We need a radio-controlled diesel tracked carrier for mowing steep banks, so that nobody has to stand on them with a brushcutter. The buyer is an integrator who fits it out for one dyke or road authority at a time with his own mowing heads. He wants to hang a head at either end, bolt on his own extras and service it in a yard. Plan on 60 a year. It's a premium machine, but he will compare prices.

It has to work on slopes up to 50°. Each end must carry 500 kg at the implement face and raise it by at least 400 mm. It must pass a 1.5 m gate, yet stand at least 1.65 m wide on the bank. I want 180 mm under the belly at all times and 9 km/h on the flat. For the trailer: no more than 1.6 tonnes without heads, 3 m long and 1.4 m high, whatever position it's left in. His heads have six M12 bolts: four on a rectangle 380 wide and 95 high, and two more 140 apart in the upper row. They need 65 L/min of oil at 220 bar, in either direction, through DN19 screw couplings to ISO 14541. Accessories are 12 V.

Expect chaff, dust, rain and stones. There must be a stop button at both ends, and losing the radio must stop the machine. Openings near moving parts have to meet ISO 13857. The maker is a steel fabrication shop. There is no money for press dies or plastic moulds, and two fitters with a crane put the whole thing together.

---

**What the bank asks for**

I take 1,300 kg for the carrier and 500 kg at each end: 2,300 kg, or 22.6 kN. On 50° the pull along the slope is 22.6 × sin 50° = 17.3 kN. Sideways, each head pushes on its lift with 4.9 × sin 50° = 3.8 kN. The worst case for the running gear is the whole machine on one track.

**1. A stance that changes**

A fixed machine 1.5 m wide tips on 50° once its centre of gravity is above 750 / tan 50° = 629 mm. That is too close to an engine whose crank must sit above the belly. So each crawler slides 250 mm, and the width runs from 1,350 to 1,850 mm. Fully spread, the limit is 925 / tan 50° = 776 mm, with the crank at 614 mm.

Level slides would be simpler. Mine fall 100 mm over their 250 mm, so the hull rises as the tracks spread. Belly clearance goes from about 210 to 310 mm. The limit on the centre of gravity rises by 210 mm for 100 mm of lift.

**2. Crossed beams**

Each crawler hangs on two S355 box beams, 63.5 mm square with 6.35 mm walls. Left and right sleeves pass each other side by side in the hull. Beams that stopped at the centre line would be 120 mm shorter, and would keep about 111 mm of guided length at full width instead of 231 mm.

With the whole machine on one track, each beam takes 11.3 kN at 406 mm from the sleeve's mouth. Over a section modulus of 23 cm³ that is about 200 MPa, where S355 yields at 355; fatigue has yet to be worked out. Polyamide bushes guide the mouth, and shimmed polyamide pucks guide the tail.

Each beam has a 50/30 mm cylinder beside it, so that the slide doesn't rack. Two give at least 35 kN at 140 bar. Lifting half the machine up the slide takes 4.2 kN, and dragging a track sideways at a friction of 0.8 about 8.4 kN.

**3. Track drive without a gearbox**

A fast motor with a planetary gear would also work, but adds a gearbox and its oil. I choose a 315 cm³ radial piston motor whose rotating case carries the sprocket.

- Pull: 1,050 Nm at a pitch radius of 123 mm is 8.5 kN a track, 17 kN in all. At the 1,500 Nm peak it is 24 kN, so the full 17.3 kN climb, with rolling losses on top, runs above the continuous rating; the motors' maker must say for how long it may.
- Holding: the spring-applied brakes also hold 24 kN.
- Speed: 215 rpm × 774 mm a turn is 10 km/h and needs 68 L/min. Each 28 cm³ pump section gives 75 L/min at 2,700 rpm.

The sprocket is at the front, so forward pull goes round the rear idler and loads it twice. A 40 mm cylinder tensions the idler: 8 kN at 64 bar, yielding from 24 kN at 190 bar, with relief at 31 kN. The idler has double-row bearings. Five road rollers and two carrier rollers a side run on 6206 bearings.

**4. Two equal lifts**

Two arms pivot under each hoop and carry a bolted box-section implement carrier. Two 40 mm cylinders give 35 kN at 140 bar. Their least lever is 145 mm, at the top, which makes 5.1 kNm. A head of 500 kg needs 4.9 kN × 0.747 m = 3.7 kNm, or about 4 kNm with the lift itself.

The arms are 19 mm wear steel. If each took half the side push with no help from the carrier, it would see 1.9 kN × 706 mm / 4.8 cm³ = 280 MPa beside its hub, which leaves S355 too little in reserve for jolts. The hub's rings are welded on just there, so the softened plate and the welds' fatigue life must be calculated before release. Valves on the cylinders hold the load, and open to let the head float.

**5. Power and oil on a tilt**

The heads need 65 × 220 / 600 = 24 kW and the fan 3 kW. A 43 kW diesel leaves about 16 kW for travel and losses. It lies lengthwise, with the travel, implement and gear pumps in one stack ahead of it. The oil tank lies under the front two pumps and the fuel tank at the rear, about 28 litres each. Both draw from the middle of the floor, where the level changes least as the machine leans.

The cooler stands behind the engine. Its reversible fan can blow chaff off the inlet screens. The guard behind the blades has 8 mm slots at 25 mm, where ISO 13857 asks for 20 mm.

**6. Hull, cage and covers**

The tub is one blank of 4.76 mm S355, with both sides and chins bent up. Two hoops of 127 × 50.8 × 3 mm tube protect the engine. Two hoods and two doors open the machine from all sides.

**7. Stops, leads and hoses**

Both stop buttons and the radio receiver are in series with two relay coils. Either relay cuts fuel, pump coils and brake release.

Six hoses a side leave the hull through a 200 × 44 mm slot in a U that opens as the crawler slides. Five hoses to each carrier hang in loops, aimed by two clamps inside the skirt.

**Making, at 60 a year**

- Hull, crawler frames, lifts, tanks and covers: laser-cut and bent steel, welded and powder-coated. This needs no dies of its own; bends need generous inside radii, 9 mm in the 4.76 mm plate.
- Beams, sleeves and hoops: sawn box tube.
- Rollers: sand-cast ductile iron, then turned. At 840 a year they repay a pattern.
- Idlers: turned from C45, as 120 a year don't.
- Slide bushes and pucks: cut from solid polyamide, without a mould.
- Lift and cylinder pins: 42CrMo4, turned, hardened and ground.
- Screens: punched on a turret press with standard hexagon tools.
- Counterweight: laser-cut plates, bolted together.
- Bought: engine, pumps, motors, cylinders, tracks, bearings, cooler, valves, radio, battery, hinges, couplings, winch, bridle and accessory outlets.

**Assembly and service**

1. Weld and coat hull, cage, crawler frames, carriers, tanks and hoods.
2. Fit belly guard, width cylinders, lift arms and tanks.
3. Lower engine and pumps as one set onto four rubber mounts.
4. Fit the shelf with battery, valves and controls; lay hoses and leads.
5. Set on the cage, swing the cooler in under the rear hoop, and bolt both.
6. Fit skirts, hoods, roof, doors and carriers.
7. Slide in the beams, then bolt each finished crawler to them from the inboard side.
8. Grease, fill, bleed, and test brakes, stops and radio loss.

With two bolts out, and its hoses and the rear hood off, the cooler leans back and lifts out while the cage stays on. Each tank has a 100 mm cleaning opening. The crane carries engine and pumps (294 kg) and the crawlers; whether two fitters can do the rest is to be tried on the first machine.

**Check against the brief**

- 50° slope, sideways: to be tested on a tilt table, tracks spread. Grip needs a friction of 1.19, so some ground will call for a winch; the frames have eyes for one. At the 0.8 taken above, the machine slides from 39° on and misses the target without one, so a winch that can hold the full 17.3 kN is supplied with it. A rope from the side can't reach the frames' eyes past the uphill track, so each leg of the cage has an eye too, 66 mm or more above the tracks. A bridle with legs of 1 m shares the pull between the two uphill eyes, 9.8 kN each while the rope pulls square to the machine; at a slant of 28° one eye takes it all. Each eye is nearly as wide as its tube, so that the pull goes into the tube's sides; each is to be pull-tested with more than the full 17.3 kN.
- 50° slope, up and down: missed in one case. With a single 500 kg head held off the ground at the downhill end, the centre of gravity moves about 330 mm that way. At the rear, where the track leaves the ground 789 mm from the middle, it would have to lie below 460 / tan 50° = 386 mm, which is out of reach; at the front the limit is 472 mm. Letting the head run on the ground hardly helps: with its weight 665 mm beyond the lift's pivot and 414 mm below it, only 3.2 − 3.8 × 414 / 665 = 0.8 kN rest there, and the limit at the rear rises to about 410 mm. The other end must carry a second head or the counterweight that comes with the machine and bolts on like a head: steel plates, 500 kg in all, of which as many are fitted as match the head. All of them against a light head would only shift the weight the other way. That can't be left to the operator: a tilt lock must keep him from driving or turning a lone head downhill beyond an angle to be found on the tilt table. How the lock can tell a lone head from two has yet to be worked out. The other cases are to be tested.
- 500 kg at each end: met at the implement face for the cylinders, 5.1 kNm against about 4; open for the arms' welds. A head whose weight lies more than about 200 mm ahead of it must be lighter.
- Lift of 400 mm: met, 470 mm. With the tracks spread, only about 55 mm remain below the working height for floating; if his heads need more, the lift cylinders need a longer stroke.
- Gate and stance: met, 1,350 mm (at most 1,500) and 1,850 mm (at least 1,650).
- Belly clearance: met under the belly itself, 206 mm below the guard's screw heads at the narrowest setting. Missed beside the tracks, where the mouths of the slides come down to 165 mm at that setting and the beams to about 172 mm at any. The beams must be welded 20 mm higher on their flanges, and the width cylinders' lugs 20 mm higher on the crawlers, for 185 and 192 mm; hull and centre of gravity rise as much, and only about 35 mm remain for floating. The hoses between hull and crawlers have to be laid out anew for it.
- 9 km/h: 10 km/h by pump flow, to be tested. Climbing 50° fully loaded while mowing will be nearer 2 km/h.
- Mass: not shown yet. The 1,300 kg, with the counterweight off like a head, are only what I took at the start. Pieces, hoses and fillings must be added up against 1,600 kg, and the loads above corrected to match; the filled machine is to be weighed, together with the winch.
- Length and height: met, 2.60 m (of 3) with both lifts raised and 1.23 m (of 1.4) with the tracks spread.
- Heads: met, six M12 weld nuts on the given pattern, DN19 couplings, and 75 L/min at 250 bar either way, for one head at a time.
- 12 V, stops at both ends, stop on radio loss: met in the circuit, to be tested. For accessories, two outlets come with the machine, one for each end, each with a lead to the isolator and its own 10 A fuse there; the buyer fits them where his extras sit. Extras bolt to four M8 weld nuts in the sills, whose safe load is still to be found. With all on, the machine draws 26 A of the alternator's 60 A, so 20 A for the outlets leave 14 A to charge the battery.
- ISO 13857: met at the fan guard; the other openings are to be checked.
- Chaff, dust, rain and stones: inlet screens with 9 mm holes, an air filter with pre-cleaner, a gasketed control box and a belly guard of wear steel are drawn; to be tested in chaff and under a water jet.
- Price: not costed; this must be done for 60 a year before release.

Other weak spots: at full power the engine burns about 13 L/h, so the fuel lasts some two hours; the buyer has to be asked if that will do. The tracks have no speed sensors, so the operator trims any drift; if he can't hold a line on the bank, they need them. The hoops haven't been proven in a roll-over, which calls for a strength calculation, and the engine's maker must confirm lubrication at 50°.

Winch, bridle, counterweight and outlets come loose and aren't drawn. The model that follows has neither the tilt lock nor the higher beams yet. I hold back its release until both are in, and the arms' welds and the price are worked out.

design.py (build123d, millimetres) builds the pieces and their assembly, and ends with product, the parts list, where each made piece names the folder of its shop programs. Its other words: bodies: what moves as one, the first standing still; joins: how the copies of a body hold; joints: a tree, each at 0 in the pose drawn; stops: copies that meet at the end of a range; loops: pins that close a linkage; couples: gears, screws, belts and cables; rolls: how it runs on the floor; cables: drawn only; order: each copy with the way it comes from, and how far; show: about six seconds of the product at work; along: threaded on before the wire is fixed; carries: the load of its use; yearly: how many are made in a year; spec: the ratings, loads, sizes and flows of such a product; drives: what moves each axis; tools: tool points with their payload. Part 1 of 6:

FILE: design.py
"""Radio-controlled tracked slope carrier: a diesel hull between two crawler units that slide outward
and down, with an implement lift at each end. x points to its left, y to its rear, z up. Hull, cage and
covers are the same at both ends, turned about z; their pieces have the machine's centre as origin."""

import math
from functools import cache

from build123d import *


X, Y, Z = Vector(1, 0, 0), Vector(0, 1, 0), Vector(0, 0, 1)
SIDES = (1, -1)  # left, right
ENDS = (Location(), Rot(0, 0, 180))  # front, rear

# Stock: sheet and plate
GAUGE_18, GAUGE_14, GAUGE_11 = 1.21, 1.9, 3.04
PLATE_5, PLATE_6, PLATE_8, PLATE_10, PLATE_13, PLATE_19 = 4.76, 6.35, 7.94, 9.53, 12.7, 19.05
BEND_R = {GAUGE_18: 2, GAUGE_14: 3, GAUGE_11: 6, PLATE_5: 9, PLATE_6: 15, PLATE_8: 18, PLATE_10: 19, PLATE_13: 25}
CLEAR = {3: 3.4, 4: 4.5, 5: 5.5, 6: 6.6, 8: 9, 10: 11, 12: 13.5, 14: 15.5, 16: 17.5}
COARSE = {3: 0.5, 4: 0.7, 5: 0.8, 6: 1, 8: 1.25, 10: 1.5, 12: 1.75, 14: 2, 16: 2}
FINE = 1.5  # pitch of all hydraulic threads
TUBE_WALL = 3
TAP_RUN_OUT, PORT_RUN_OUT = 6, 3  # core hole beyond a blind thread
RIVET_D, RIVET_HOLE, GROMMET_HOLE, RIVET_NUT_D = 4, 4.2, 16, 7
HOSE_HOLE = 26  # passes a made-up hose end of 19 across flats; a split grommet closes it
NIPPLE, NIPPLE_SEAT, GREASE_WAY = (6, 5), (5.97, 8), (4, 3)  # shank of a drive-in grease nipple, its reamed seat, and the drillings behind it
CLINCH = {4: (5.4, 7.9, 2), 5: (6.4, 8.7, 2), 6: (8.7, 11, 4)}  # self-clinching nuts: hole, body, height

# Hull
BELLY_Z = 236  # ground clearance as the tracks stand
FLOOR_Z = BELLY_Z + PLATE_5
FLOOR_TOP = FLOOR_Z + PLATE_5
TUB_X, TUB_Y, TUB_Z = 296, 690, 640
TUB_IN = TUB_X - PLATE_5
EAR_Z, POST_Z = 690, 736
CHIN_X, CHIN_Y, CHIN_Z = 248, 1010, 345
NOSE_X, NOSE_Y, NOSE_Z = 240, 1080, 385
SKIRT_KNEE_Y, SKIRT_END_Y = 695, 630
STRIP, STRIP_HOLES = (270, 25), (-122, 122)  # tapped strips inside the tub take the screws of skirts, guard and tanks
SKIRT_STRIP = (-660, 427)
SKIRT_SCREWS = [(SKIRT_STRIP[0], SKIRT_STRIP[1] + dz) for dz in STRIP_HOLES]
SILL_X, SILL_Y, SILL_Z = 360, 475, 550
SILL_SCREWS = [(-452, 600), (452, 600)]  # y, z; they close two mounting points
GUARD, GUARD_STRIPS = (420, 480), (185, 215)
GUARD_SCREWS = [p for s in SIDES for along in STRIP_HOLES for p in ((s * GUARD_STRIPS[0], along), (along, s * GUARD_STRIPS[1]))]
HOSE_SLOT = (30, 385, 200, 44)  # y, z, length, height

# Roll cage
HOOP_Y, HOOP_W, HOOP_D, HOOP_R = 469.5, 127, 50.8, 6
HOOP_IN = TUB_X + PLATE_19
HOOP_X, HOOP_Z = HOOP_IN + HOOP_D, 1088
HOOP_LINE = [(HOOP_X, TUB_Z), (HOOP_X, 752), (238, 1054), (185, HOOP_Z), (-185, HOOP_Z)]  # outside of the tubes
HOOP_BOLT_Z, HOOP_UNDER = (680, 718), HOOP_Z - HOOP_D
ROPE_EYE_Z = 658  # top of the eyes for a winch rope from the side: under the hoop's bolts, and clear above the tracks
FERRULE_D = 19.05
RAIL, RAIL_R, RAIL_X = 31.75, 5, 197
BAY_Y = HOOP_Y - HOOP_W / 2  # half the length between the hoops

# Hoods: corners of the inside
HOOD_Y = HOOP_Y + HOOP_W / 2 + 5
HOOD_FOOT = Vector(238, -NOSE_Y, 390)
HOOD_TOP = Vector(213, -HOOD_Y, 1033)
HOOD_KNEE = Vector(340, -HOOD_Y, 750)
HOOD_HEEL = Vector(340, -HOOD_Y, 655)  # the lower edge passes over the raised lift arm
CREASE_Y, CREASE_Z = -897, 813
BAND_Z = (546, 655, 700, 748)  # where the two lower windows cross the corner seam
V_LOW, V_HIGH, CHIN_WINDOW_Z = 594, 730, 533
EYE_TIP = (48, 661)
CROWN_WINDOW = ((96, CREASE_Y), (172, -580))
NOSE_SLOT = (145, 486, 100, 14)
SIDE_WINDOWS = [[(-586, 976), (-578, 893)], [(-716, 785), (-706, 767)], [(-577, 825), (-570, 765), (-925, 552), (-962, 552)]]
LOW_WINDOW = [(-563, 708), (-561, 680), (-800, 546), (-804, 556)]
HOOD_HINGE_X = (-170, 0, 170)
CATCH = (-515, 985)  # y, z of the plunger
CATCH_X, CATCH_GAP, CATCH_STROKE = -1, 2, 9
LAMP_X, LAMP_Y, LAMP = 148, -553, (168, 50, 48)

# Doors and roof: corners of the outside
ROOF_X, ROOF_Z = 218, 1035
DOOR_X, DOOR_Y, DOOR_KNEE_Z, DOOR_Z = 360, BAY_Y - 4, 755, TUB_Z + 3
DOOR_WINDOW = [(368, 995), (368, 926), (62, 940), (368, 855), (368, 795), (105, 804), (368, 762)]  # y, z on the slope
DOOR_WINDOW_LOW = [(368, 693), (300, 693), (58, 742)]
DOOR_HINGE_Y = (-285, 0, 285)
LATCH_Z, LATCH, LATCH_RIVET_Y, LATCH_STROKE, LATCH_DEPTH = 705, (100, 42), 58, 14, 30
LATCH_POCKET, FINGER_BAR = (72, 34), ((3, 15), (-9, -3))  # the bar's heights and depths: 20 are free under it and 17 behind it
INLET_AF, OUTLET_AF, VENT_PITCH = 9, 12.5, 15  # hexagon holes of the screens, wider in the rear hood where the air leaves
HINGE_L, HINGE_W, HINGE_T, HINGE_STOP = 60, 32, 6, 32
HINGE_HOLES = [(-18, 22), (18, 22)]
DOOR_RIB_Y, DOOR_RIB_H, DOOR_RIB_Z = 395, 18, 660
HOOD_BAR, DOOR_BAR = (((230, -17), (237, 17)), PLATE_8), (((DOOR_RIB_Y, -6.5), (DOOR_RIB_Y, 13.5)), PLATE_6)  # corners from the middle of the screws, and thickness
BEACON_X, STOP_X, STOP_SCREW = -35, 130, 44
PIPE_AT, PIPE_D, PIPE_WALL, PIPE_Z, PIPE_LEAN, PIPE_R = (150, -232), 44.45, 1.5, 940, 45, 90
PIPE_RISE, PIPE_TIP = 85, 60
PIPE_TURN = 120  # from straight ahead to the right, so that the exhaust blows away from the stop button
AERIAL_AT = (100, -97)

# Width slides, which also raise the hull
SLOPE = math.atan2(100, 250)
WIDTH_IN, WIDTH_OUT = 65 / math.cos(SLOPE), 185 / math.cos(SLOPE)  # 1,350 to 1,850 over the tracks, which so stay 24 or more from the lifts' pins
APEX_Z = 390
BULKHEAD_Y, BULKHEAD_Z = (-525, 385), 450
SLEEVE, SLEEVE_WALL, SLEEVE_R, SLEEVE_TAIL, SLEEVE_MOUTH = 88.9, PLATE_8, 16, -130, 408
BEAM, BEAM_R, BEAM_L = 63.5, 9.5, 592
STAGGER = (SLEEVE + PLATE_6) / 2
MOUTH, MOUTH_R, MOUTH_L, MOUTH_BORE, LEAD_IN = 101.6, 22, 45, 76.2, 1  # the milled collar that seats the bush
BUSH_L, BUSH_COLLAR, BUSH_SCREW, BUSH_SCREW_Y, SLIDE_PLAY = MOUTH_L - 1, 6, 22, (-12, 12), 0.35
BUSH_SPIGOT, BUSH_WINDOW, BUSH_R = MOUTH_BORE - SLIDE_PLAY, BEAM + 2 * SLIDE_PLAY, (9, 8)
SLEEVE_END, SLEEVE_NIPPLE = SLEEVE_MOUTH - MOUTH_L, SLEEVE_MOUTH - 62
PUCK_D, PUCK_PEG, PUCK_AT, PUCK_SHIM = 40, 20, 28, GAUGE_18
PUCK_SHANK, PUCK_BARB, PUCK_TIP, PUCK_HOLLOW = PUCK_PEG - 0.1, 0.3, 3, (16, 8)
FLANGE_BOLT_Z, FLANGE_Z, LOCK_WASHER = (185, 290), (138, 312), (13, 19.5, 2)
WIDTH_PIN_Z, EYE_W, LUG_REACH = 425, 20, 35
WIDTH_Y = ((-380, -359.5), (517, 537.5))  # a left and a right cylinder beside each pair of beams, so that the slides don't rack
LOCK_VALVE, WIDTH_SLOT = ((-56, -26), (-16, 16), (165, 275)), (-59, 33, 74)  # on the barrel's side; the tub's opening that passes both
PIN_D, PIN_GRIP, PIN_LONG_GRIP, PIN_TIP, CLIP_GROOVE = 25, 41, 68, 5, (23.9, 1.3)
PIN_FIT, PIN_HEAD = PIN_D - 0.06, 4

# Crawler units: y, z and the distance u outward from the middle of the track
TRACK_X, TRACK_W, TRACK_PITCH, BAND, TREAD, HORN = 600, 280, 86, 24, 22, 24
TEETH, SPROCKET_R, ROLLER_R, IDLER_R = 9, 115, 75, 90
PITCH_R = TEETH * TRACK_PITCH / math.tau
SPROCKET = (-892, TREAD + BAND + SPROCKET_R)
IDLER = (789, TREAD + BAND + IDLER_R)
ROAD_ROLLERS = [(-720 + 304 * k, TREAD + BAND + ROLLER_R - 1) for k in range(5)]  # pressed 1 into the rubber
TOP_ROLLERS = [(-534, 432), (390, 432)]
ROLLERS = ROAD_ROLLERS + TOP_ROLLERS
FRAME_U = 76.2  # inside of both plates
DECK_Z, DECK_Y, DECK_LIP_Z = 258, (-778, 648), 198
SIDE_BOLTS = [(start + 147 * k, 215) for start in (-756, 177) for k in range(4)]
SIDE_SLOTS = [((-734, 306), (-586, 388)), ((443, 392), (584, 290))]
MOTOR_PILOT, HUB_D, BOLT_CIRCLE = 110, 110, 140
FRAME_NOSE, RIB_W, RIB_Y = 96, 38, (-905, -500)
UPPER_RIB_W, RIB_FLARE = 60, 14  # and the radius with which it runs into the deck
DOUBLER_PEAK, DOUBLER_END, MOTOR_SEAT = (-790, 321), (-670, 215), PLATE_8 + PLATE_10  # upper corners of the doubler, and its thickness with the inner plate
BEARING, IDLER_BEARING_W, SEAL_W = (30, 62, 16), 23.8, 7  # 6206, 3206 and DIN 3760
CAP_L, CAP_D, CAP_DISC, END_FLOAT, SPIGOT_D, SPIGOT_L, BOSS_L = 15, 40, (9, 12), 0.2, 18, 4, 22
ROLLER_SEAT, IDLER_SEAT = 45, 20  # from the middle to the bearings' inner faces
RIM_U, WAIST, HUB_R, CORE_R = 36, 40, 40, 25
FORK_U = IDLER_SEAT + IDLER_BEARING_W + END_FLOAT + CAP_L
ROLLER_RIM, ROLLER_HUB, IDLER_HUB = 56, 74, FORK_U - 1
KEY, KEY_SHOULDER, KEY_BOLT, KEY_PLAY = (110, 30), 7, 74, 0.5  # the key lies ahead of the axle
KEY_TONGUE, KEEPER_H = PLATE_8 + 2 * KEY_PLAY, 50
SLOT_RIB, SLOT_RIB_UP = (-215, 5), 31  # along the slide, and above and below it
TENSION_SLOPE = math.radians(13)  # the slide rises forward, along the pull of the track on the idler
TENSION_STROKE = (-60, 30)  # recoil, which slackens the track by 113; take-up, for 57 of its length
FORK_H, CROSSHEAD_H, CROSSHEAD_AT, ANCHOR_AT, SLOT_END = 54, 84, -114, -369, 12  # from the idler's axle along the slide
FRAME_HEEL_Y, SIDE_LIP_Y = 735, (-795, 722)  # the plates end inside the track's line, with the idler fully back too
ACCUMULATOR, ACCUMULATOR_U, CLAMP_Y = (17, 392), -40, (-133, 167)
TENSION_VALVE_AT, DECK_PORT_Y = (22, 135), 290  # u, y
HOSE_CLAMP, HOSE_CLAMP_Y, HOSE_CLAMP_Z = (36, 30, 108), (-590, -170), 370
HOSE_SEATS, HOSE_SCREW_Z = [(20, -28), (20, -4), (12, 16), (10, 31)], (-46, 46)  # diameter and height of each of the motor's hoses in its clamp
LASHING_EYES = [(-600, 100), (620, 89)]

# Lifts
PIVOT = (-518, 590)
LIFT_RANGE = (-12, 27)  # with the tracks spread, 55 are left below the working height
ARM_X, ARM_END, ARM_R, ARM_HEAD_R, ARM_BOLT = 332, (-1048, 215), 36, 40, 150
RAM_BASE, RAM_PIN = (-330, 425), (-739, 348)
RAM_X = ARM_X + PLATE_19 / 2
STUB_X, STUB_HEAD, STUB_BOSS_D = HOOP_IN + PLATE_13, 5, 56
STUB = (35, 28, 30, 31)  # a cylinder's pin: journal and its length, seat in post and boss and its length
PIVOT_PIN = (38, 50, 34, 37)  # an arm's pin, the same
SEAT_PLAY, UNDERCUT = 0.04, (1.5, 0.4)  # radius and depth, as in DIN 509 E
HUB_OD, HUB_RINGS, PIVOT_BOSS_D, BOSS_OPENING = 66, (PLATE_13, PLATE_10), 60, 72  # a ring inboard and one outboard lengthen the arm's hub; the post's boss stands inside the tub
PIVOT_WASHER, ARM_WASHER = (13.5, 44, 4), (17, 30, 3)
PIVOT_BUSH_L, COLLAR_L, RAM_EYE, RAM_FORK = 20, 4, 27, 40.4
ROD_BEARING, ROD_LUG_R = (42, 16, 20), 32  # ISO 12240-1, GE 25: outer ring and its width, width of the ball
ARM_SEAT = ROD_BEARING[0] - 0.02  # M7; one reamer serves the bearing and the pivot's bushes, ISO 4379 38 x 42
CARRIER_Y, CARRIER_Z, CHEEK_Y, HORN_Y = -1183, (168, 332), -860, -1108
CARRIER_SLOT = (258, 200, 62, 14)  # kept clear of the bend
CARRIER_HOLES = [(s * x, z) for s in SIDES for x, z in ((190, 210), (190, 305), (70, 305))]  # for the implement's M12 bolts
GUSSET, GUSSET_Z = (62, 20, -890), (176, 258)  # width at root and tail, and where it ends
HORN_X, HORN_Z = (268, 432), (440, 608)
COUPLERS = [(-400, 576), (-315, 576)]  # x, z: implement pressure and return
CAPPED_COUPLERS = [(320, 570), (398, 570)]  # second implement
DRAIN_COUPLER, SPARE_HOLE = (-398, 476), (-350, 530)
ELBOW_LEAN = (30, 50)  # the inner and the outer hose ends lean inward
PORT_CLAMP, PORT_SPLAY, PORT_DIP = Vector(252, -745, 455), 35, 15  # inside the skirt, it aims the hoses past the lift rod's pin, 11 or more from it
PORT_SEATS = [(24, -4), (24, 26), (14, -30)], [(20, -4), (20, 26)]  # diameter and height of the hoses to the open and to the capped couplings
PORT_BRACKET, CLAMP_NUT = (22, 42, 116), 10  # ahead of and behind the clamp's middle, and height; length of the nuts in the clamp's cap

# Engine and pumps
ENGINE_AT = Vector(0, -288, 540)  # centre of the flywheel housing's face
BLOCK_X, FOOT_W, FOOT_Z, MOUNT_X, MOUNT_H = 130, 80, -70, 235, 45
FEET = [(180, 42), (BLOCK_X, 478)]  # x and y of the pads on the flywheel housing and on the block
BELL_D, BELL_REGISTER, BELL_CIRCLE, FLYWHEEL_Y = 360, 314.3, 333.4, 40  # SAE 5 flywheel housing
SAE_B, SAE_A = (101.6, 146), (82.55, 106.4)  # SAE J744 spigot and bolt distance
PUMP_L, PUMP_FLANGE, DOWEL = (300, 180, 110), 14, (10, 20)
INLET_X, INLET_Z, INLET_Y, INLET_STUB = 110, -30, (-264, -100, -28), 24  # the suction line along the three pumps; each inlet from its own flange
SILENCER_AT, AIR_FILTER_AT = Vector(185, 62, 850), Vector(-215, -90, 820)
RADIATOR_Y, RADIATOR, BEARER_Z, PEG_X, CUSHION_H, CUSHION_D = 450, (410, 80), 505, 90, 15, 25
TOP_BRACKET, TOP_BOLTS = ((115, 428), (60, 527)), [(-45, 502), (45, 502)]  # its front and rear corner; bolted under the rear hoop, it holds the radiator's upper pegs
COOLER_TILT = 12.5  # with the bracket unbolted, the cooler leans out from under the hoop
HEADER, HEADER_AT = (90, 180, 110), (-133, 220)  # the coolant's tank hangs under the roof
HEADER_SCREWS, HEADER_NECK = [(x, y) for x in (-30, 30) for y in (-75, 75)], 30
FAN_Z, FAN_D, SHROUD_Y, SHROUD_H, FAN_BRACKET_Y = 750, 360, 580, 420, 590
GUARD_SLOT, GUARD_WEB, GUARD_GRID = (60, 8), (5, 2), (6, 39)  # 25 from the blades; ISO 13857 asks 20 behind a slot of 8
FAN_RING_Y, FAN_GAP, BAFFLE_T, BAFFLE_NOTCH = 536, 5, 20, (222, 572, 846, 890)  # x of both notches, top of the lower, bottom and top of the upper
SHROUD_SCREW_Z, FAN_BRACKET_Z = (-180, 180), (-25, 25)
TANK, TANK_Y, TANK_FOOT, TANK_STRIP_X = (416, 380, 200), -815, 28, 226
TANK_SCREWS = [(s * TANK_STRIP_X, y) for s in SIDES for y in STRIP_HOLES]
FILLER_AT, SENDER_AT, BAFFLE_Y = (165, -125), (140, 112), 85
VENTS_AT = [(-182, -102), (-100, 160), (182, 160)]  # with the cap, one vent is above the liquid on any bank of 50 degrees, up to 95 % full; the others float shut
CASE_DRAIN_AT, DRAIN_PLUG_AT, DRAIN_OPENING = (-160, 125), (0, -130), 50
HAND_HOLE, HAND_HOLE_AT, HAND_SCREWS = (100, 140), [(20, -112), (-85, -110)], (120, 6)  # opening and ring; in oil tank and fuel tank; circle and number of its screws
HAND_GASKET, STRAINER = (2, 1.7), (64, 120, 20, 8)  # free and squeezed; diameter and length, and those that its collar adds
OIL_FILTER_AT, SUCTION_AT, FUEL_FILTER_AT, FUEL_RETURN_AT = (-160, -55), (-150, -150), (0, 0), (0, -54)
TANK_PORTS = [(OIL_FILTER_AT, SENDER_AT, *VENTS_AT), (FUEL_FILTER_AT, FUEL_RETURN_AT, SENDER_AT, *VENTS_AT)]  # oil tank, fuel tank
TANK_NECKS = [(FILLER_AT, SUCTION_AT, CASE_DRAIN_AT), (FILLER_AT,)]
PICK_UP, PICK_UP_R, PICK_UP_Z = (31.75, 1.5), 70, 54  # the oil is drawn from the middle of the floor
POT, POT_HOLE = (127, TUBE_WALL, 150), 5

# Shelf with the electrics and the valve block
SHELF_X, SHELF_Y, SHELF_Z = 275, (-700, -335), 665
LEDGE_Y, LEDGE_PITCH, LEDGE_L, LEDGE_LEG, LEDGE_DROP = -518, 154, 344, 45, 35
SHELF_RIB, SHELF_RIB_Y = (470, 35), -612
SHELF_SCREWS = [(x, LEDGE_Y + y) for x in (-260, 260) for y in (-LEDGE_PITCH, 0, LEDGE_PITCH)]
BATTERY, BATTERY_Y, STRAP_X, STRAP_Y = (278, 175, 190), -602, 158, -630  # EN 50342 case L3
BATTERY_PAD, PAD_Y, PAD_FITTED = (250, 50, 20), 58, 14  # two foam strips under the battery, and their height once the strap is screwed down
POLE, POLE_D = (110, 58, 170), 18
VALVE_BLOCK, VALVE_AT, VALVE_PITCH = (56, 180, 78), (-218, -520), 40
VALVE_LEVELS = {"T": 15, "A": 30, "P": 45, "B": 60}
VALVE_STATIONS = [VALVE_PITCH * (k - 1.5) for k in range(4)]
VALVE_PORTS = [(s, y, VALVE_LEVELS[level]) for s in SIDES for y in VALVE_STATIONS[:3 + s] for level in "AB"]  # the lifts have a pair on each side
VALVE_SCREWS = [(-18, -VALVE_PITCH), (18, VALVE_PITCH)]
BOX, BOX_AT, BOX_LIP = (244, 136, 50), (12, -424), 18
GASKET, LID_SPACER = 6, (4.2, 7, 4)  # the spacers let the lid squeeze the foam by a third
BOX_SCREWS = [(x, y) for x in (-105, 105) for y in (-50, 50)]
LID_SCREWS = [(x, y * (BOX[1] + BOX_LIP + 4) / 2) for x in (-100, 100) for y in (-1, 1)]
BOARD, BOARD_T, STANDOFF_H = (170, 120), 1.6, 10
BOARD_HOLES = [(x, y) for x in (-79, 79) for y in (-55, 55)] + [(0, -55), (0, 55)]
ENTRY_Y, ENTRY_Z, SOCKET_THREAD, SOCKET_REACH = (-39, -13, 13, 39), 17, 16, 9
PLUG_PEGS = [(76.4, 0), (80.42, 4.7), (80.42, 7.7), (80.42, 10.7), (-80.42, 4.7), (-80.42, 0), (-80.42, 7.7), (-80.42, 7.7)]  # x and spacing, Molex Mega-Fit and Micro-Fit
FUSE_PEG = (49.1, ENTRY_Y[0])  # under the holder of the main fuse
SIGNAL_AT, SIGNAL_PLUG = (40, 25), (-30, -45)  # the horn on the lid, and its plug on the board
RECEIVER_AT, ISOLATOR_AT, RELAYS_AT = (215, -608), (215, -490), (232, -405)
RECEIVER_SCREWS = [(RECEIVER_AT[0], RECEIVER_AT[1] + y) for y in (-62, 62)]
ISOLATOR_SCREWS = [(ISOLATOR_AT[0], ISOLATOR_AT[1] + y) for y in (-32, 32)]
RELAY_SCREWS = [(RELAYS_AT[0], RELAYS_AT[1] + y) for y in (-36, 36)]
UNIT_SCREWS = RECEIVER_SCREWS + ISOLATOR_SCREWS + RELAY_SCREWS


# ---------------------------------------------------------------- Helpers


def at(origin, z=Z, x=None):
    """A place with its z axis along z."""
    return Location(Plane(origin=origin, x_dir=x, z_dir=z))


def upright(side, inner, thickness):
    """The place of a plate that is drawn in y and z, and stands at x = inner on that side."""
    return at((min(side * inner, side * (inner + thickness)), 0, 0), X, Y)


def across(y):
    """The place of a plate that is drawn in x and z, with its rear face at y."""
    return at((0, y, 0), -Y, X)


def ring(points):
    return list(zip(points, points[1:] + points[:1]))


def polar(radius, count, start=0):
    return [(radius * math.cos(a), radius * math.sin(a)) for a in (math.radians(start + 360 * k / count) for k in range(count))]


def mirrored(half):
    """A symmetric outline from its right half."""
    return half + [(-p[0], *p[1:]) for p in reversed(half) if p[0]]


def outline(corners, r=0):
    """A face through the corners (x, y), rounded by r; a corner (x, y, radius) has its own rounding."""
    points, edges, turns = [Vector(*c[:2]) for c in corners], [], []
    for k, p in enumerate(points):
        radius = corners[k][2] if len(corners[k]) > 2 else r
        a, b = (points[k - 1] - p).normalized(), (points[(k + 1) % len(points)] - p).normalized()
        half = math.radians(a.get_angle(b)) / 2
        back = radius / math.tan(half) if radius and half < 1.57 else 0
        turns.append((p + a * back, p + b * back, p + (a + b).normalized() * (radius / math.sin(half) - radius) if back else None))
    for (start, end, crown), following in ring(turns):
        if crown is not None:
            edges.append(Edge.make_three_point_arc(start, crown, end))
        if (following[0] - end).length > 1e-6:
            edges.append(Edge.make_line(end, following[0]))
    face = Face(Wire(edges))
    return face if face.normal_at().Z > 0 else -face


def half_section(corners):
    """The section (radius, z) of a turned piece."""
    return Plane.XZ * outline(corners)


def holes(d, points):
    """Round holes in the open sketch."""
    with Locations(*points):
        Circle(d / 2, mode=Mode.SUBTRACT)


def rod(d, start, way, length):
    return Solid.make_cylinder(d / 2, length, Plane(origin=start, z_dir=way))


def block(xs, ys, zs, r=0):
    """A block between two values of x, y and z, its upright edges rounded by r."""
    face = outline([(xs[0], ys[0]), (xs[1], ys[0]), (xs[1], ys[1]), (xs[0], ys[1])], r)
    return Solid.extrude(Pos(0, 0, zs[0]) * face, Z * (zs[1] - zs[0]))


def cut(*tools):
    add(list(tools), mode=Mode.SUBTRACT)


def pierce(d, points, way, reach=8):
    """Holes through the sheet that lies at each point."""
    cut(*[rod(d, Vector(p) - way * reach, way, 2 * reach) for p in points])


def window(plane, points, r=0, reach=4):
    """An opening through the sheet in that plane, with corners in space; a fourth number is a corner's own radius."""
    flat = [(*tuple(plane.to_local_coords(Vector(*tuple(p)[:3])))[:2], *tuple(p)[3:]) for p in points]
    extrude(plane * outline(flat, r), reach, both=True, mode=Mode.SUBTRACT)


def tap(bores):
    """Tapped holes (d, mouth, way in, depth) of a bought unit."""
    cut(*[rod(d, mouth, way, depth) for d, mouth, way, depth in bores])


def grease_way(mouth, way, depth):
    """The seat of a nipple and the drilling behind it; a cross hole at that depth leads out to the journal."""
    mouth, (drilling, cross_hole) = Vector(mouth), GREASE_WAY
    seat, floor = NIPPLE_SEAT
    cut(rod(seat, mouth, way, floor), Solid.make_cone(seat / 2, 0, 0.3 * seat, Plane(mouth + way * floor, z_dir=way)), rod(drilling, mouth, way, depth + drilling))
    pierce(cross_hole, [mouth + way * depth], X, PIVOT_PIN[0])


def threads(bores, pitch=None, male=False):
    return [{"male": male, "d": d, "pitch": pitch or COARSE[d], "from": Vector(mouth), "to": Vector(mouth) + way * depth} for d, mouth, way, depth in bores]


def folded(facets, t, side, corner=0, fields=(), rivets=(), vent=0):
    """Bent sheet. The facets are the flats of one of its faces, drawn on to sharp edges; each shares an edge with an
    earlier one, which becomes a bend. The metal lies toward side of the first. A fourth number rounds a free corner.
    fields and rivets: for each facet of a screen, its perforated areas and the places of its rivet holes; vent: the size of the perforation."""
    r = BEND_R[t]
    radii = {tuple(p)[:3]: tuple(p)[3] for f in facets for p in f if len(tuple(p)) > 3}
    facets = [[Vector(*tuple(p)[:3]) for p in f] for f in facets]
    normal = lambda f: sum((p.cross(q) for p, q in ring(f)), Vector()).normalized()
    if normal(facets[0]).dot(Vector(side)) < 0:
        facets[0].reverse()
    setback, bends = [{} for _ in facets], []
    for j, flange in enumerate(facets[1:], 1):
        i, k, a, b = next((i, k, a, b) for i in range(j) for k, (a, b) in enumerate(ring(facets[i])) if a in flange and b in flange)
        if (a, b) in ring(flange):
            flange.reverse()
        n, m = normal(facets[i]), normal(flange)
        inward, angle = n.cross((b - a).normalized()), n.get_angle(m)
        rise = r + t if m.dot(inward) > 0 else -r
        setback[i][k] = setback[j][flange.index(b)] = abs(rise) * math.tan(math.radians(angle) / 2)
        bends.append((i, k, j, flange.index(b), n, n.cross(m), rise, angle))
    solids, trimmed = [], []
    for i, (f, back) in enumerate(zip(facets, setback)):
        n, points, rounding = normal(f), [], []
        for k, p in enumerate(f):
            before, after = (p - f[k - 1]).normalized(), (f[(k + 1) % len(f)] - p).normalized()
            s, u = back.get((k - 1) % len(f), 0), back.get(k, 0)
            points.append(p + (after * s - before * u) / n.dot(before.cross(after)) if s or u else p)
            rounding.append(0 if s or u else radii.get(tuple(p), corner))
        plane = Plane(origin=f[0], x_dir=bends[0][5] if bends else None, z_dir=n) if fields else Plane(origin=f[0], z_dir=n)
        face = outline([(*tuple(plane.to_local_coords(p))[:2], q) for p, q in zip(points, rounding)])
        if fields:
            punched = [hole for field in fields[i] for hole in vents([plane.to_local_coords(p) for p in field], vent)]
            punched += [Wire.make_circle(RIVET_HOLE / 2, Plane(origin=tuple(plane.to_local_coords(p))[:2])) for p in rivets[i]]
            face = Face(face.outer_wire(), punched)
        solids.append(Solid.extrude(plane * face, n * t))
        trimmed.append(ring(points))
    for i, k, j, l, n, axis, rise, angle in bends:
        (a, b), (c, d) = trimmed[i][k], trimmed[j][l]
        way = (b - a).normalized()
        a, b = a + way * max(0, (d - a).dot(way)), b + way * min(0, (c - b).dot(way))
        solids.append(Solid.revolve(Face(Wire.make_polygon([a, b, b + n * t, a + n * t])), angle, Axis(a + n * rise, axis)))
    return solids[0].fuse(*solids[1:], tol=1e-4)


def bent(line, ys, t, side, corner=4):
    """A strip between two values of y, bent along the line (x, z)."""
    return folded([[(p[0], ys[0], p[1]), (p[0], ys[1], p[1]), (q[0], ys[1], q[1]), (q[0], ys[0], q[1])] for p, q in zip(line, line[1:])], t, side, corner)


def box_tube(w, h, wall, r, start, end, bevels=(0, 0)):
    """Box tube along z, each end sawn at a bevel about x."""
    with BuildPart() as tube:
        with BuildSketch(Plane.XY.offset(start - h)):
            RectangleRounded(w, h, r)
            RectangleRounded(w - 2 * wall, h - 2 * wall, r - wall, mode=Mode.SUBTRACT)
        extrude(amount=end - start + 2 * h)
        for z, bevel, keep in zip((start, end), bevels, (Keep.TOP, Keep.BOTTOM)):
            split(bisect_by=Plane(origin=(0, 0, z), z_dir=(0, -math.tan(math.radians(bevel)), 1)), keep=keep)
    return tube.part


def vents(corners, af):
    """Staggered hexagon holes all over the flat field with these corners."""
    xs, ys, step = [p.X for p in corners], [p.Y for p in corners], round(VENT_PITCH * math.sqrt(3) / 2)
    field, margin = ring([complex(x, y) for x, y in zip(xs, ys)]), af / 2 + 3

    def within(p):
        winding = sum(math.atan2(((b - p) / (a - p)).imag, ((b - p) / (a - p)).real) for a, b in field if p != a)
        return abs(winding) > math.pi and all(abs(a + (b - a) * min(1, max(0, ((p - a) / (b - a)).real)) - p) > margin for a, b in field)

    rows, columns = (range(int(min(v) / pitch) - 1, int(max(v) / pitch) + 1) for v, pitch in ((ys, step), (xs, VENT_PITCH)))
    grid = [complex(VENT_PITCH * (i + j % 2 / 2), step * j) for j in rows for i in columns]
    return [Wire.make_polygon([(p.real + x, p.imag + y) for x, y in polar(af / math.sqrt(3), 6, 30)]) for p in grid if within(p)]


# ---------------------------------------------------------------- Planes and axes worked out from the sizes


def plane_through(a, b, c, outward):
    n = (b - a).cross(c - a).normalized()
    return Plane(origin=a, x_dir=b - a, z_dir=n if n.dot(outward) > 0 else -n)


def onto(plane, point, way):
    """Where the line through the point meets the plane."""
    return Vector(point) + way * ((plane.origin - Vector(point)).dot(plane.z_dir) / way.dot(plane.z_dir))


def flip(p, side=-1):
    return Vector(side * p.X, p.Y, p.Z)


FLANK = plane_through(HOOD_FOOT, HOOD_KNEE, HOOD_TOP, X)
CHEEK = plane_through(HOOD_FOOT, HOOD_KNEE, HOOD_HEEL, X)
HOOD_CREASE = onto(FLANK, (0, CREASE_Y, CREASE_Z), X)
NOSE = plane_through(flip(HOOD_FOOT, 0), HOOD_FOOT, HOOD_CREASE, -Y)
CROWN = plane_through(flip(HOOD_CREASE, 0), HOOD_CREASE, HOOD_TOP, Z)
SKIRT = plane_through(Vector(NOSE_X, -NOSE_Y, 0), Vector(TUB_X, -SKIRT_KNEE_Y, 0), Vector(NOSE_X, -NOSE_Y, 1), X)
DOOR_SLOPE = plane_through(Vector(DOOR_X, 0, DOOR_KNEE_Z), Vector(DOOR_X, 1, DOOR_KNEE_Z), Vector(ROOF_X, 0, ROOF_Z), X)
DOOR_SIDE = Plane.YZ.offset(DOOR_X)

on_nose = lambda x, z: onto(NOSE, (x, 0, z), Y)
on_crown = lambda x, y: onto(CROWN, (x, y, 0), Z)
on_side = lambda plane, y, z: onto(plane, (0, y, z), X)
on_seam = lambda z: onto(Plane.XY.offset(z), HOOD_FOOT, HOOD_CREASE - HOOD_FOOT)
hood_edge_z = lambda y: onto(Plane.XZ.offset(-y), HOOD_FOOT, HOOD_HEEL - HOOD_FOOT).Z


def hinge_places(corner, along, fixed, moving):
    """The two leaves of a hinge over the corner between two faces with these normals."""
    pin = corner + (fixed + moving) * (HINGE_T / (1 + fixed.dot(moving)))
    return at(pin, fixed, along), at(pin, moving, -along)


def leaf_screws(leaf):
    return [leaf * Pos(x, y, 0) for x, y in HINGE_HOLES]


NOSE_CORNER = onto(Plane.XZ.offset(NOSE_Y + GAUGE_11), NOSE.origin + NOSE.z_dir * GAUGE_14, NOSE.y_dir)
HOOD_HINGES = [hinge_places(NOSE_CORNER + X * x, -X, -Y, NOSE.z_dir) for x in HOOD_HINGE_X]
DOOR_HINGES = [hinge_places(Vector(ROOF_X, y, ROOF_Z), Y, Z, DOOR_SLOPE.z_dir) for y in DOOR_HINGE_Y]
HOOD_OPENS, DOOR_OPENS = NOSE.z_dir.get_angle(-Y) + HINGE_STOP, DOOR_SLOPE.z_dir.get_angle(Z) + HINGE_STOP
hinge_holes = lambda hinges, leaf: [(s * Pos(0, 0, -HINGE_T)).position for h in hinges for s in leaf_screws(h[leaf])]
HOOD_BAR_AT = at(flip(hinge_holes(HOOD_HINGES, 1)[0], 0) - NOSE.z_dir * GAUGE_14, -NOSE.z_dir, X)
DOOR_BAR_AT = at(onto(Plane.XZ, hinge_holes(DOOR_HINGES, 1)[0], Y) - DOOR_SLOPE.z_dir * GAUGE_14, -DOOR_SLOPE.z_dir, Y)

CENTRE_RIVETS = [on_nose(0, 665), *(on_nose(x, 512) for x in (-60, 60))], [on_crown(x, -645) for x in (-173, 173)]
SIDE_RIVETS = [on_side(FLANK, y, z) for y, z in ((-560, 940), (-556, 800), (-660, 810), (-900, 706), (-850, 648))]
DOOR_RIVETS = [on_side(DOOR_SLOPE, y, z) for y in (-380, 380) for z in (975, 825)], [Vector(DOOR_X, y, 708) for y in (-380, 380)]
LATCH_RIVETS = [Vector(DOOR_X, y, LATCH_Z) for y in (-LATCH_RIVET_Y, LATCH_RIVET_Y)]
LAMP_FEET = [on_crown(x, LAMP_Y) + CROWN.z_dir * GAUGE_14 for x in (LAMP_X, -LAMP_X)]
LAMP_SCREW = 20

slide_way = lambda side: Vector(side * math.cos(SLOPE), 0, -math.sin(SLOPE))
sleeve_place = lambda side, y: at((0, y - side * STAGGER, APEX_Z), slide_way(side), Y * side)
PLATE_X = TRACK_X - FRAME_U - PLATE_8  # inboard face of the crawler's inner plate
BEAM_TAIL = (PLATE_X - PLATE_13) / math.cos(SLOPE) - BEAM_L
WIDTH_LENGTH = (PLATE_X - LUG_REACH) / math.cos(SLOPE)  # pin to pin
TENSION_WAY = Vector(0, math.cos(TENSION_SLOPE), -math.sin(TENSION_SLOPE))
on_slide = lambda along, up=0: tuple(Vector(0, *IDLER) + TENSION_WAY * along + X.cross(TENSION_WAY) * up)[1:]
RAM_WAY = Vector(0, RAM_PIN[0] - RAM_BASE[0], RAM_PIN[1] - RAM_BASE[1])
ARM_WAY = (Vector(*PIVOT) - Vector(*ARM_END)).normalized()
ARM_BOLTS = [ARM_END, tuple(Vector(*ARM_END) + ARM_WAY * ARM_BOLT)[:2]]
RAM_PORTS = [(-172, 476), (-136, 476), (284, 476), (248, 476)]  # where the lift cylinders' hoses pass the tub, clear of the engine's feet
FLOAT_PORTS = [(-154, 448), (266, 448)]  # and the leads of their float valves
SKIRT_PORT, SKIRT_PORT_R = [(-870, 345), (-760, 345), (-760, 517), (-870, 465)], 14  # where the coupling hoses pass the skirt
CLAMP_OUT = X.rotate(Axis.Z, PORT_SPLAY)  # the way that the left front port clamp's back faces
CLAMP_WAY = (-Y).rotate(Axis.X, PORT_DIP).rotate(Axis.Z, PORT_SPLAY)  # and the way its hoses leave
CLAMP_UP, CLAMP_BACK = CLAMP_WAY.cross(CLAMP_OUT), PORT_CLAMP + CLAMP_OUT * HOSE_CLAMP[0] / 2


def ram_length(angle):
    """Pin to pin of a lift cylinder, with the lift raised by that angle."""
    arm = (Vector(*RAM_PIN) - Vector(*PIVOT)).rotate(Axis.Z, -angle)
    return (Vector(*PIVOT) + arm - Vector(*RAM_BASE)).length


RAM_STROKE = [ram_length(a) - ram_length(0) for a in LIFT_RANGE]


def hoop_tube(k):
    """Place, length on the axis and bevels of the k-th tube of a hoop, counted from the left foot."""
    line = [Vector(x, 0, z) for x, z in HOOP_LINE + [(-HOOP_LINE[2][0], HOOP_LINE[2][1])]]
    ways = [(b - a).normalized() for a, b in zip(line, line[1:])]
    start, end = ways[k].get_angle(ways[max(k - 1, 0)]) / 2, ways[k].get_angle(ways[k + 1]) / 2
    short = [HOOP_D / 2 * math.tan(math.radians(a)) for a in (start, end)]
    origin = line[k] + ways[k] * short[0] - Y.cross(ways[k]) * HOOP_D / 2
    return at(origin, ways[k], -Y), (line[k + 1] - line[k]).length - sum(short), (-start, end)


# ---------------------------------------------------------------- Hull


@cache
def make_tub():
    """Floor, sides and both chins from one blank."""
    relief = TUB_X - 18
    quarter = [(TUB_X, TUB_Y), (relief, TUB_Y), (relief, TUB_Y + 10), (TUB_X - 5, TUB_Y + 10), (CHIN_X, CHIN_Y)]
    half = [(x, -y) for x, y in reversed(quarter)] + quarter
    floor = [(x, y, FLOOR_Z) for x, y in half + [(-x, -y) for x, y in half]]
    ear = HOOP_Y + HOOP_W / 2
    wall = mirrored([(TUB_Y, FLOOR_Z, 0), (TUB_Y, hood_edge_z(-TUB_Y) - 6, 6), (ear + 25, TUB_Z - 10, 6), (ear - 4, EAR_Z, 6), (BAY_Y + 4, EAR_Z, 6), (BAY_Y - 20, TUB_Z, 6)])
    facets = [floor] + [[(s * TUB_X, *p) for p in wall] for s in SIDES]
    for s in SIDES:
        lip = NOSE_X - 8
        facets += [mirrored([(CHIN_X, s * CHIN_Y, FLOOR_Z), (lip, s * NOSE_Y, CHIN_Z)]), mirrored([(lip, s * NOSE_Y, CHIN_Z), (lip, s * NOSE_Y, NOSE_Z - 2, 5)])]
    half_sleeve = SLEEVE / 2 / math.cos(SLOPE)
    notch_x, notch_z = (APEX_Z - half_sleeve - FLOOR_TOP) / math.tan(SLOPE), APEX_Z + half_sleeve - TUB_IN * math.tan(SLOPE)
    with BuildPart() as tub:
        add(folded(facets, PLATE_5, Z))
        for s, cylinders in zip(SIDES, zip(*WIDTH_Y)):
            for y in BULKHEAD_Y:
                middle = y - s * STAGGER
                cut(block(sorted((s * notch_x, s * HOOP_IN)), (middle - SLEEVE / 2 - 0.3, middle + SLEEVE / 2 + 0.3), (BELLY_Z, notch_z)))
            with BuildSketch(Plane.YZ.offset(s * TUB_X)) as openings:
                with Locations(*[(y + s * sum(WIDTH_SLOT[:2]) / 2, WIDTH_PIN_Z - TUB_X * math.tan(SLOPE) + 1) for y in cylinders]):
                    RectangleRounded(WIDTH_SLOT[1] - WIDTH_SLOT[0], WIDTH_SLOT[2], 20)
                with Locations(*RAM_PORTS):
                    Circle(HOSE_HOLE / 2)
                with Locations(HOSE_SLOT[:2]):
                    SlotOverall(*HOSE_SLOT[2:])
                with Locations(*FLOAT_PORTS):
                    Circle(GROMMET_HOLE / 2)
                for d, points in ((BOSS_OPENING, [PIVOT]), (CLEAR[12], [RAM_BASE]), (CLEAR[8], SKIRT_SCREWS)):
                    with Locations(*[(end * y, z) for y, z in points for end in SIDES]):
                        Circle(d / 2)
            extrude(amount=8, both=True, mode=Mode.SUBTRACT)
        with BuildSketch(Plane.XY.offset(FLOOR_Z)):
            RectangleRounded(GUARD[0] - 100, GUARD[1] - 100, 30)  # to drain the sump
            with Locations(*GUARD_SCREWS):
                Circle(CLEAR[8] / 2)
            with Locations(*[(end * DRAIN_PLUG_AT[0], end * (TANK_Y + DRAIN_PLUG_AT[1])) for end in SIDES]):
                Circle(DRAIN_OPENING / 2)  # under the tanks' plugs
        extrude(amount=PLATE_5, mode=Mode.SUBTRACT)
        pierce(RIVET_NUT_D, [(p.X, end * p.Y, p.Z) for p in hinge_holes(HOOD_HINGES, 0) for end in SIDES], Y, 10)
    return tub.part


@cache
def make_belly_guard():
    with BuildPart() as guard:
        with BuildSketch():
            RectangleRounded(*GUARD, 25)
            holes(CLEAR[8], GUARD_SCREWS)
        extrude(amount=PLATE_5)
    return guard.part


@cache
def make_nut_strip():
    with BuildPart() as strip:
        with BuildSketch():
            RectangleRounded(*STRIP, 5)
            holes(8, [(x, 0) for x in STRIP_HOLES])
        extrude(amount=PLATE_10)
    return strip.part


@cache
def make_bulkhead():
    """Ties a pair of crossed sleeves to floor and sides."""
    with BuildPart() as bulkhead:
        with BuildSketch():
            add(outline(mirrored([(TUB_IN - 12, FLOOR_TOP), (TUB_IN, FLOOR_TOP + 12), (TUB_IN, BULKHEAD_Z)])))
            add(outline([(-110, 282), (110, 282), (0, 328)], 6), mode=Mode.SUBTRACT)
            holes(60, [(-235, 400), (235, 400)])
        extrude(amount=PLATE_6)
    return bulkhead.part


@cache
def make_sleeve():
    """Seamless tube, which has no bead inside."""
    with BuildPart() as sleeve:
        add(box_tube(SLEEVE, SLEEVE, SLEEVE_WALL, SLEEVE_R, SLEEVE_TAIL, SLEEVE_END))
        pierce(NIPPLE_SEAT[0], [(SLEEVE / 2, 0, SLEEVE_NIPPLE)], X, 10)
    return sleeve.part


@cache
def make_sleeve_collar():
    """Welded on the sleeve's end: it stiffens the mouth, and its milled bore seats the bush."""
    with BuildPart() as collar:
        with BuildSketch():
            RectangleRounded(MOUTH, MOUTH, MOUTH_R)
            RectangleRounded(MOUTH_BORE, MOUTH_BORE, BUSH_R[1], mode=Mode.SUBTRACT)
        extrude(amount=-MOUTH_L)
        chamfer(collar.faces().sort_by(Axis.Z)[-1].inner_wires()[0].edges(), LEAD_IN)
        pierce(10, [(0, y, -BUSH_SCREW) for y in BUSH_SCREW_Y], X, MOUTH)
    return collar.part


@cache
def make_base_lug():
    """Carries the pin that a left and a right width cylinder share, and runs under their barrels to the tub's sides."""
    with BuildPart() as lug:
        with BuildSketch():
            add(outline(mirrored([(TUB_IN - 12, FLOOR_TOP), (TUB_IN, FLOOR_TOP + 12), (TUB_IN, FLOOR_TOP + 24), (26, WIDTH_PIN_Z - 55, 12), (26, WIDTH_PIN_Z + 26, 25)])))
            add(outline([(-150, 272), (150, 272), (0, 335)], 8), mode=Mode.SUBTRACT)
            holes(PIN_D, [(0, WIDTH_PIN_Z)])
        extrude(amount=PLATE_13)
    return lug.part


@cache
def make_post():
    """Takes a leg of the hoop, the lift's pivot pin and, in a foot under the sill, the pin of its cylinder."""
    front, rear, sill, instep = PIVOT[0] - 38, -BAY_Y - 10, -SILL_Y - 7, SILL_Z - 50
    toe, sole = RAM_BASE[0] + 36, RAM_BASE[1] - 36
    foot = [(sill, instep, 10), (toe - 106, instep, 20), (toe, sole + 72, 30), (toe, sole, 30), (front + 116, sole, 40), (front, instep + 20, 40)]
    with BuildPart() as post:
        with BuildSketch():
            add(outline([(rear, POST_Z), (rear, TUB_Z + 3), (sill, TUB_Z + 3, 10), *foot, (front, PIVOT[1] + 25, 20), (front + 36, POST_Z)], 6))
            holes(12, [(-HOOP_Y, z) for z in HOOP_BOLT_Z])
            holes(PIVOT_PIN[2], [PIVOT])
            holes(STUB[2], [RAM_BASE])
        extrude(amount=PLATE_19)
    return post.part


@cache
def make_boss(outside, bore, thickness):
    """Welded on: it lengthens a pin's seat in the post, or the hub of an arm."""
    with BuildPart() as boss:
        with BuildSketch():
            Circle(outside / 2)
            Circle(bore / 2, mode=Mode.SUBTRACT)
        extrude(amount=thickness)
    return boss.part


@cache
def make_sill():
    with BuildPart() as sill:
        add(bent([(TUB_X, TUB_Z), (SILL_X, TUB_Z), (SILL_X, SILL_Z), (TUB_X + 1.8, SILL_Z - 45)], (-SILL_Y, SILL_Y), GAUGE_11, -Z, 0))
        bolt = DOOR_X - GAUGE_14 - LATCH_DEPTH
        cut(block((bolt - 5.5, bolt + 5.5), (-14, 14), (TUB_Z - 5, TUB_Z + 1), 2))
        pierce(CLEAR[8], [(SILL_X, *p) for p in SILL_SCREWS], X)
    return sill.part


@cache
def make_engine_bracket():
    with BuildPart() as bracket:
        add(bent([(TUB_IN, -80), (TUB_IN, 0), (MOUNT_X - 42, 0)], (-FOOT_W / 2, FOOT_W / 2), PLATE_10, -X, 8))
        pierce(CLEAR[10], [(MOUNT_X, 0, 0)], Z, 12)
    return bracket.part


@cache
def make_shelf_ledge():
    with BuildPart() as ledge:
        add(bent([(TUB_IN, -LEDGE_DROP), (TUB_IN, 0), (TUB_IN - LEDGE_LEG, 0)], (-LEDGE_L / 2, LEDGE_L / 2), PLATE_5, -X))
        pierce(CLEAR[8], [(SHELF_SCREWS[-1][0], y, 0) for y in (-LEDGE_PITCH, 0, LEDGE_PITCH)], Z)
    return ledge.part


@cache
def make_port_bracket():
    """Reaches forward from the skirt's nut strip to the hoses' clamp. Turned over, it suits the other side with its second pair of holes"""
    ahead, behind, height = PORT_BRACKET
    along, level = CLAMP_OUT.cross(Z), lambda p: (p.X, p.Y)
    corner = CLAMP_BACK - along * behind
    foot = onto(Plane.YZ.offset(TUB_IN - PLATE_10 - PLATE_5), corner, CLAMP_OUT)
    line = [level(CLAMP_BACK + along * ahead), level(corner), level(foot), (foot.X, SKIRT_STRIP[0] + STRIP[1] / 2)]
    screws = [CLAMP_BACK + CLAMP_UP * z for z in HOSE_SCREW_Z]
    with BuildPart() as bracket:
        add(bent(line, (-height / 2, height / 2), PLATE_5, X))
        pierce(CLEAR[6], [(p.X, s * (p.Z - PORT_CLAMP.Z), p.Y) for p in screws for s in SIDES], Vector(CLAMP_OUT.X, 0, CLAMP_OUT.Y))
    return bracket.part


@cache
def make_radiator_bearer():
    half = RADIATOR[1] / 2 + 5
    with BuildPart() as bearer:
        add(bent([(-half, -22), (-half, 0), (half, 0), (half, -22)], (-TUB_IN, TUB_IN), GAUGE_11, X, 0))
        pierce(CUSHION_D, [(0, y, 0) for y in (-PEG_X, PEG_X)], Z)
    return bearer.part


# ---------------------------------------------------------------- Roll cage


def hoop_piece(k):
    _, length, bevels = hoop_tube(k)
    return box_tube(HOOP_W, HOOP_D, TUBE_WALL, HOOP_R, 0, length, bevels)


def stop_holes(z):
    """Two rivet nuts and the lead of a stop button, in the hoop's tube."""
    pierce(RIVET_NUT_D, [(0, HOOP_D / 2, z + dz) for dz in (-STOP_SCREW, STOP_SCREW)], Y, 5)
    pierce(GROMMET_HOLE, [(0, 0, z)], Y, HOOP_D)


@cache
def make_hoop_leg():
    with BuildPart() as leg:
        add(hoop_piece(0))
        pierce(FERRULE_D, [(0, 0, z - TUB_Z) for z in HOOP_BOLT_Z], Y, HOOP_D)
    return leg.part


@cache
def make_hoop_slant(stop=False):
    with BuildPart() as slant:
        add(hoop_piece(1))
        if stop:
            stop_holes(hoop_tube(1)[1] / 2)  # second stop button
    return slant.part


@cache
def make_hoop_corner():
    with BuildPart() as corner:
        add(hoop_piece(2))
    return corner.part


@cache
def make_hoop_top(front=True):
    middle = hoop_tube(3)[1] / 2
    with BuildPart() as top:
        add(hoop_piece(3))
        if front:
            stop_holes(middle - STOP_X)
            stop_holes(middle - BEACON_X)
        else:
            pierce(FERRULE_D, [(y - HOOP_Y, 0, middle + x) for x, y in TOP_BOLTS], Y, HOOP_D)
    return top.part


@cache
def make_ferrule():
    """Keeps the hoop's bolts from crushing the leg."""
    with BuildPart() as ferrule:
        with BuildSketch():
            Circle(FERRULE_D / 2)
            Circle(FERRULE_D / 2 - TUBE_WALL, mode=Mode.SUBTRACT)
        extrude(amount=HOOP_D)
    return ferrule.part


@cache
def make_roof_rail():
    with BuildPart() as rail:
        add(box_tube(RAIL, RAIL, TUBE_WALL, RAIL_R, -BAY_Y, BAY_Y))
        pierce(RIVET_NUT_D, [(p.X - RAIL_X, RAIL / 2, p.Y) for p in hinge_holes(DOOR_HINGES, 0)], Y, 5)
    return rail.part

@cache
def make_catch_plate(top):
    y, z = CATCH
    with BuildPart() as plate:
        with BuildSketch():
            add(outline([(y - 12, top), (y - 16, z - 16, 15), (y + 16, z - 16, 15), (y + 20, top)]))
            holes(12, [CATCH])
        extrude(amount=PLATE_13)
    return plate.part


@cache
def make_radiator_bracket():
    """Seats the upper cushions, and carries the rear hood's catch"""
    (wide, front), (narrow, rear) = TOP_BRACKET
    with BuildPart() as bracket:
        with BuildSketch():
            add(outline(mirrored([(wide, front), (wide, 2 * RADIATOR_Y - front), (narrow, rear)]), 10))
            holes(CUSHION_D, [(x, RADIATOR_Y) for x in (-PEG_X, PEG_X)])
            holes(12, TOP_BOLTS)
        extrude(amount=PLATE_13)
    return bracket.part


# ---------------------------------------------------------------- Covers


@cache
def make_skirt():
    top = lambda y: hood_edge_z(y) - 5
    facets = [mirrored([(NOSE_X, -NOSE_Y, CHIN_Z - 3), (NOSE_X, -NOSE_Y, NOSE_Z)])]
    for s in SIDES:
        knee = [(s * TUB_X, -SKIRT_KNEE_Y, top(-SKIRT_KNEE_Y)), (s * TUB_X, -SKIRT_KNEE_Y, FLOOR_Z)]
        facets.append([(s * NOSE_X, -NOSE_Y, CHIN_Z - 3), (s * NOSE_X, -NOSE_Y, NOSE_Z), *knee, (*flip(on_side(SKIRT, -CHIN_Y, FLOOR_Z), s), 15)])
        facets.append([*knee, (s * TUB_X, -SKIRT_END_Y, FLOOR_Z, 8), (s * TUB_X, -SKIRT_END_Y, top(-SKIRT_END_Y), 8)])
    with BuildPart() as skirt:
        add(folded(facets, GAUGE_11, -Y))
        pierce(CLEAR[5], hinge_holes(HOOD_HINGES, 0), Y)
        pierce(CLEAR[8], [(s * TUB_X, y, z) for y, z in SKIRT_SCREWS for s in SIDES], X)
        for s in SIDES:
            window(Plane(origin=flip(SKIRT.origin, s), z_dir=flip(SKIRT.z_dir, s)), [flip(on_side(SKIRT, *p), s) for p in SKIRT_PORT], SKIRT_PORT_R, 5)
    return skirt.part


@cache
def make_hood_nose():
    x, z, length, height = NOSE_SLOT
    with BuildPart() as nose:
        add(folded([mirrored([tuple(HOOD_FOOT), tuple(on_seam(BAND_Z[0])), (*on_nose(0, CHIN_WINDOW_Z), 60)])], GAUGE_14, NOSE.z_dir))
        with BuildSketch(NOSE):
            with Locations(*[NOSE.to_local_coords(on_nose(s * x, z)) for s in SIDES]):
                SlotOverall(length, height)
        extrude(amount=GAUGE_14, mode=Mode.SUBTRACT)
        pierce(CLEAR[5], hinge_holes(HOOD_HINGES, 1), NOSE.z_dir)
        pierce(RIVET_HOLE, CENTRE_RIVETS[0][1:], NOSE.z_dir)
    return nose.part


@cache
def make_hood_crown(lamps=True):
    """The V over the nose and the frame of the top window."""
    vee = [(*on_nose(0, V_LOW), 40), *map(tuple, (on_seam(BAND_Z[1]), on_seam(BAND_Z[2]))), (*on_nose(*EYE_TIP), 2), tuple(on_seam(BAND_Z[3])), tuple(HOOD_CREASE)]
    (low_x, low_y), (high_x, high_y) = CROWN_WINDOW
    with BuildPart() as crown:
        add(folded([mirrored(vee), mirrored([tuple(HOOD_CREASE), tuple(HOOD_TOP)])], GAUGE_14, NOSE.z_dir))
        window(NOSE, mirrored([(*on_nose(0, V_HIGH - 8), 14), tuple(on_nose(low_x, CREASE_Z - 10)), tuple(on_nose(low_x, CREASE_Z + 3))]))
        window(CROWN, mirrored([tuple(on_crown(low_x, low_y - 3)), tuple(on_crown(low_x, low_y + 10)), (*on_crown(high_x, high_y), 8)]))
        pierce(RIVET_HOLE, CENTRE_RIVETS[0][:1], NOSE.z_dir)
        pierce(RIVET_HOLE, CENTRE_RIVETS[1], CROWN.z_dir)
        if lamps:
            pierce(8, LAMP_FEET, CROWN.z_dir)
            pierce(CLEAR[5], [p + X * dx for p in LAMP_FEET for dx in (-LAMP_SCREW, LAMP_SCREW)], CROWN.z_dir)
    return crown.part


def side_fields():
    """The three windows of the hood's flank; two of them run on round the seam."""
    upper, middle, lower = ([on_side(FLANK, y, z) for y, z in w] for w in SIDE_WINDOWS)
    return [on_seam(BAND_Z[3]), *upper, on_seam(BAND_Z[2])], [on_seam(BAND_Z[1]), *middle, on_seam(BAND_Z[0])], lower
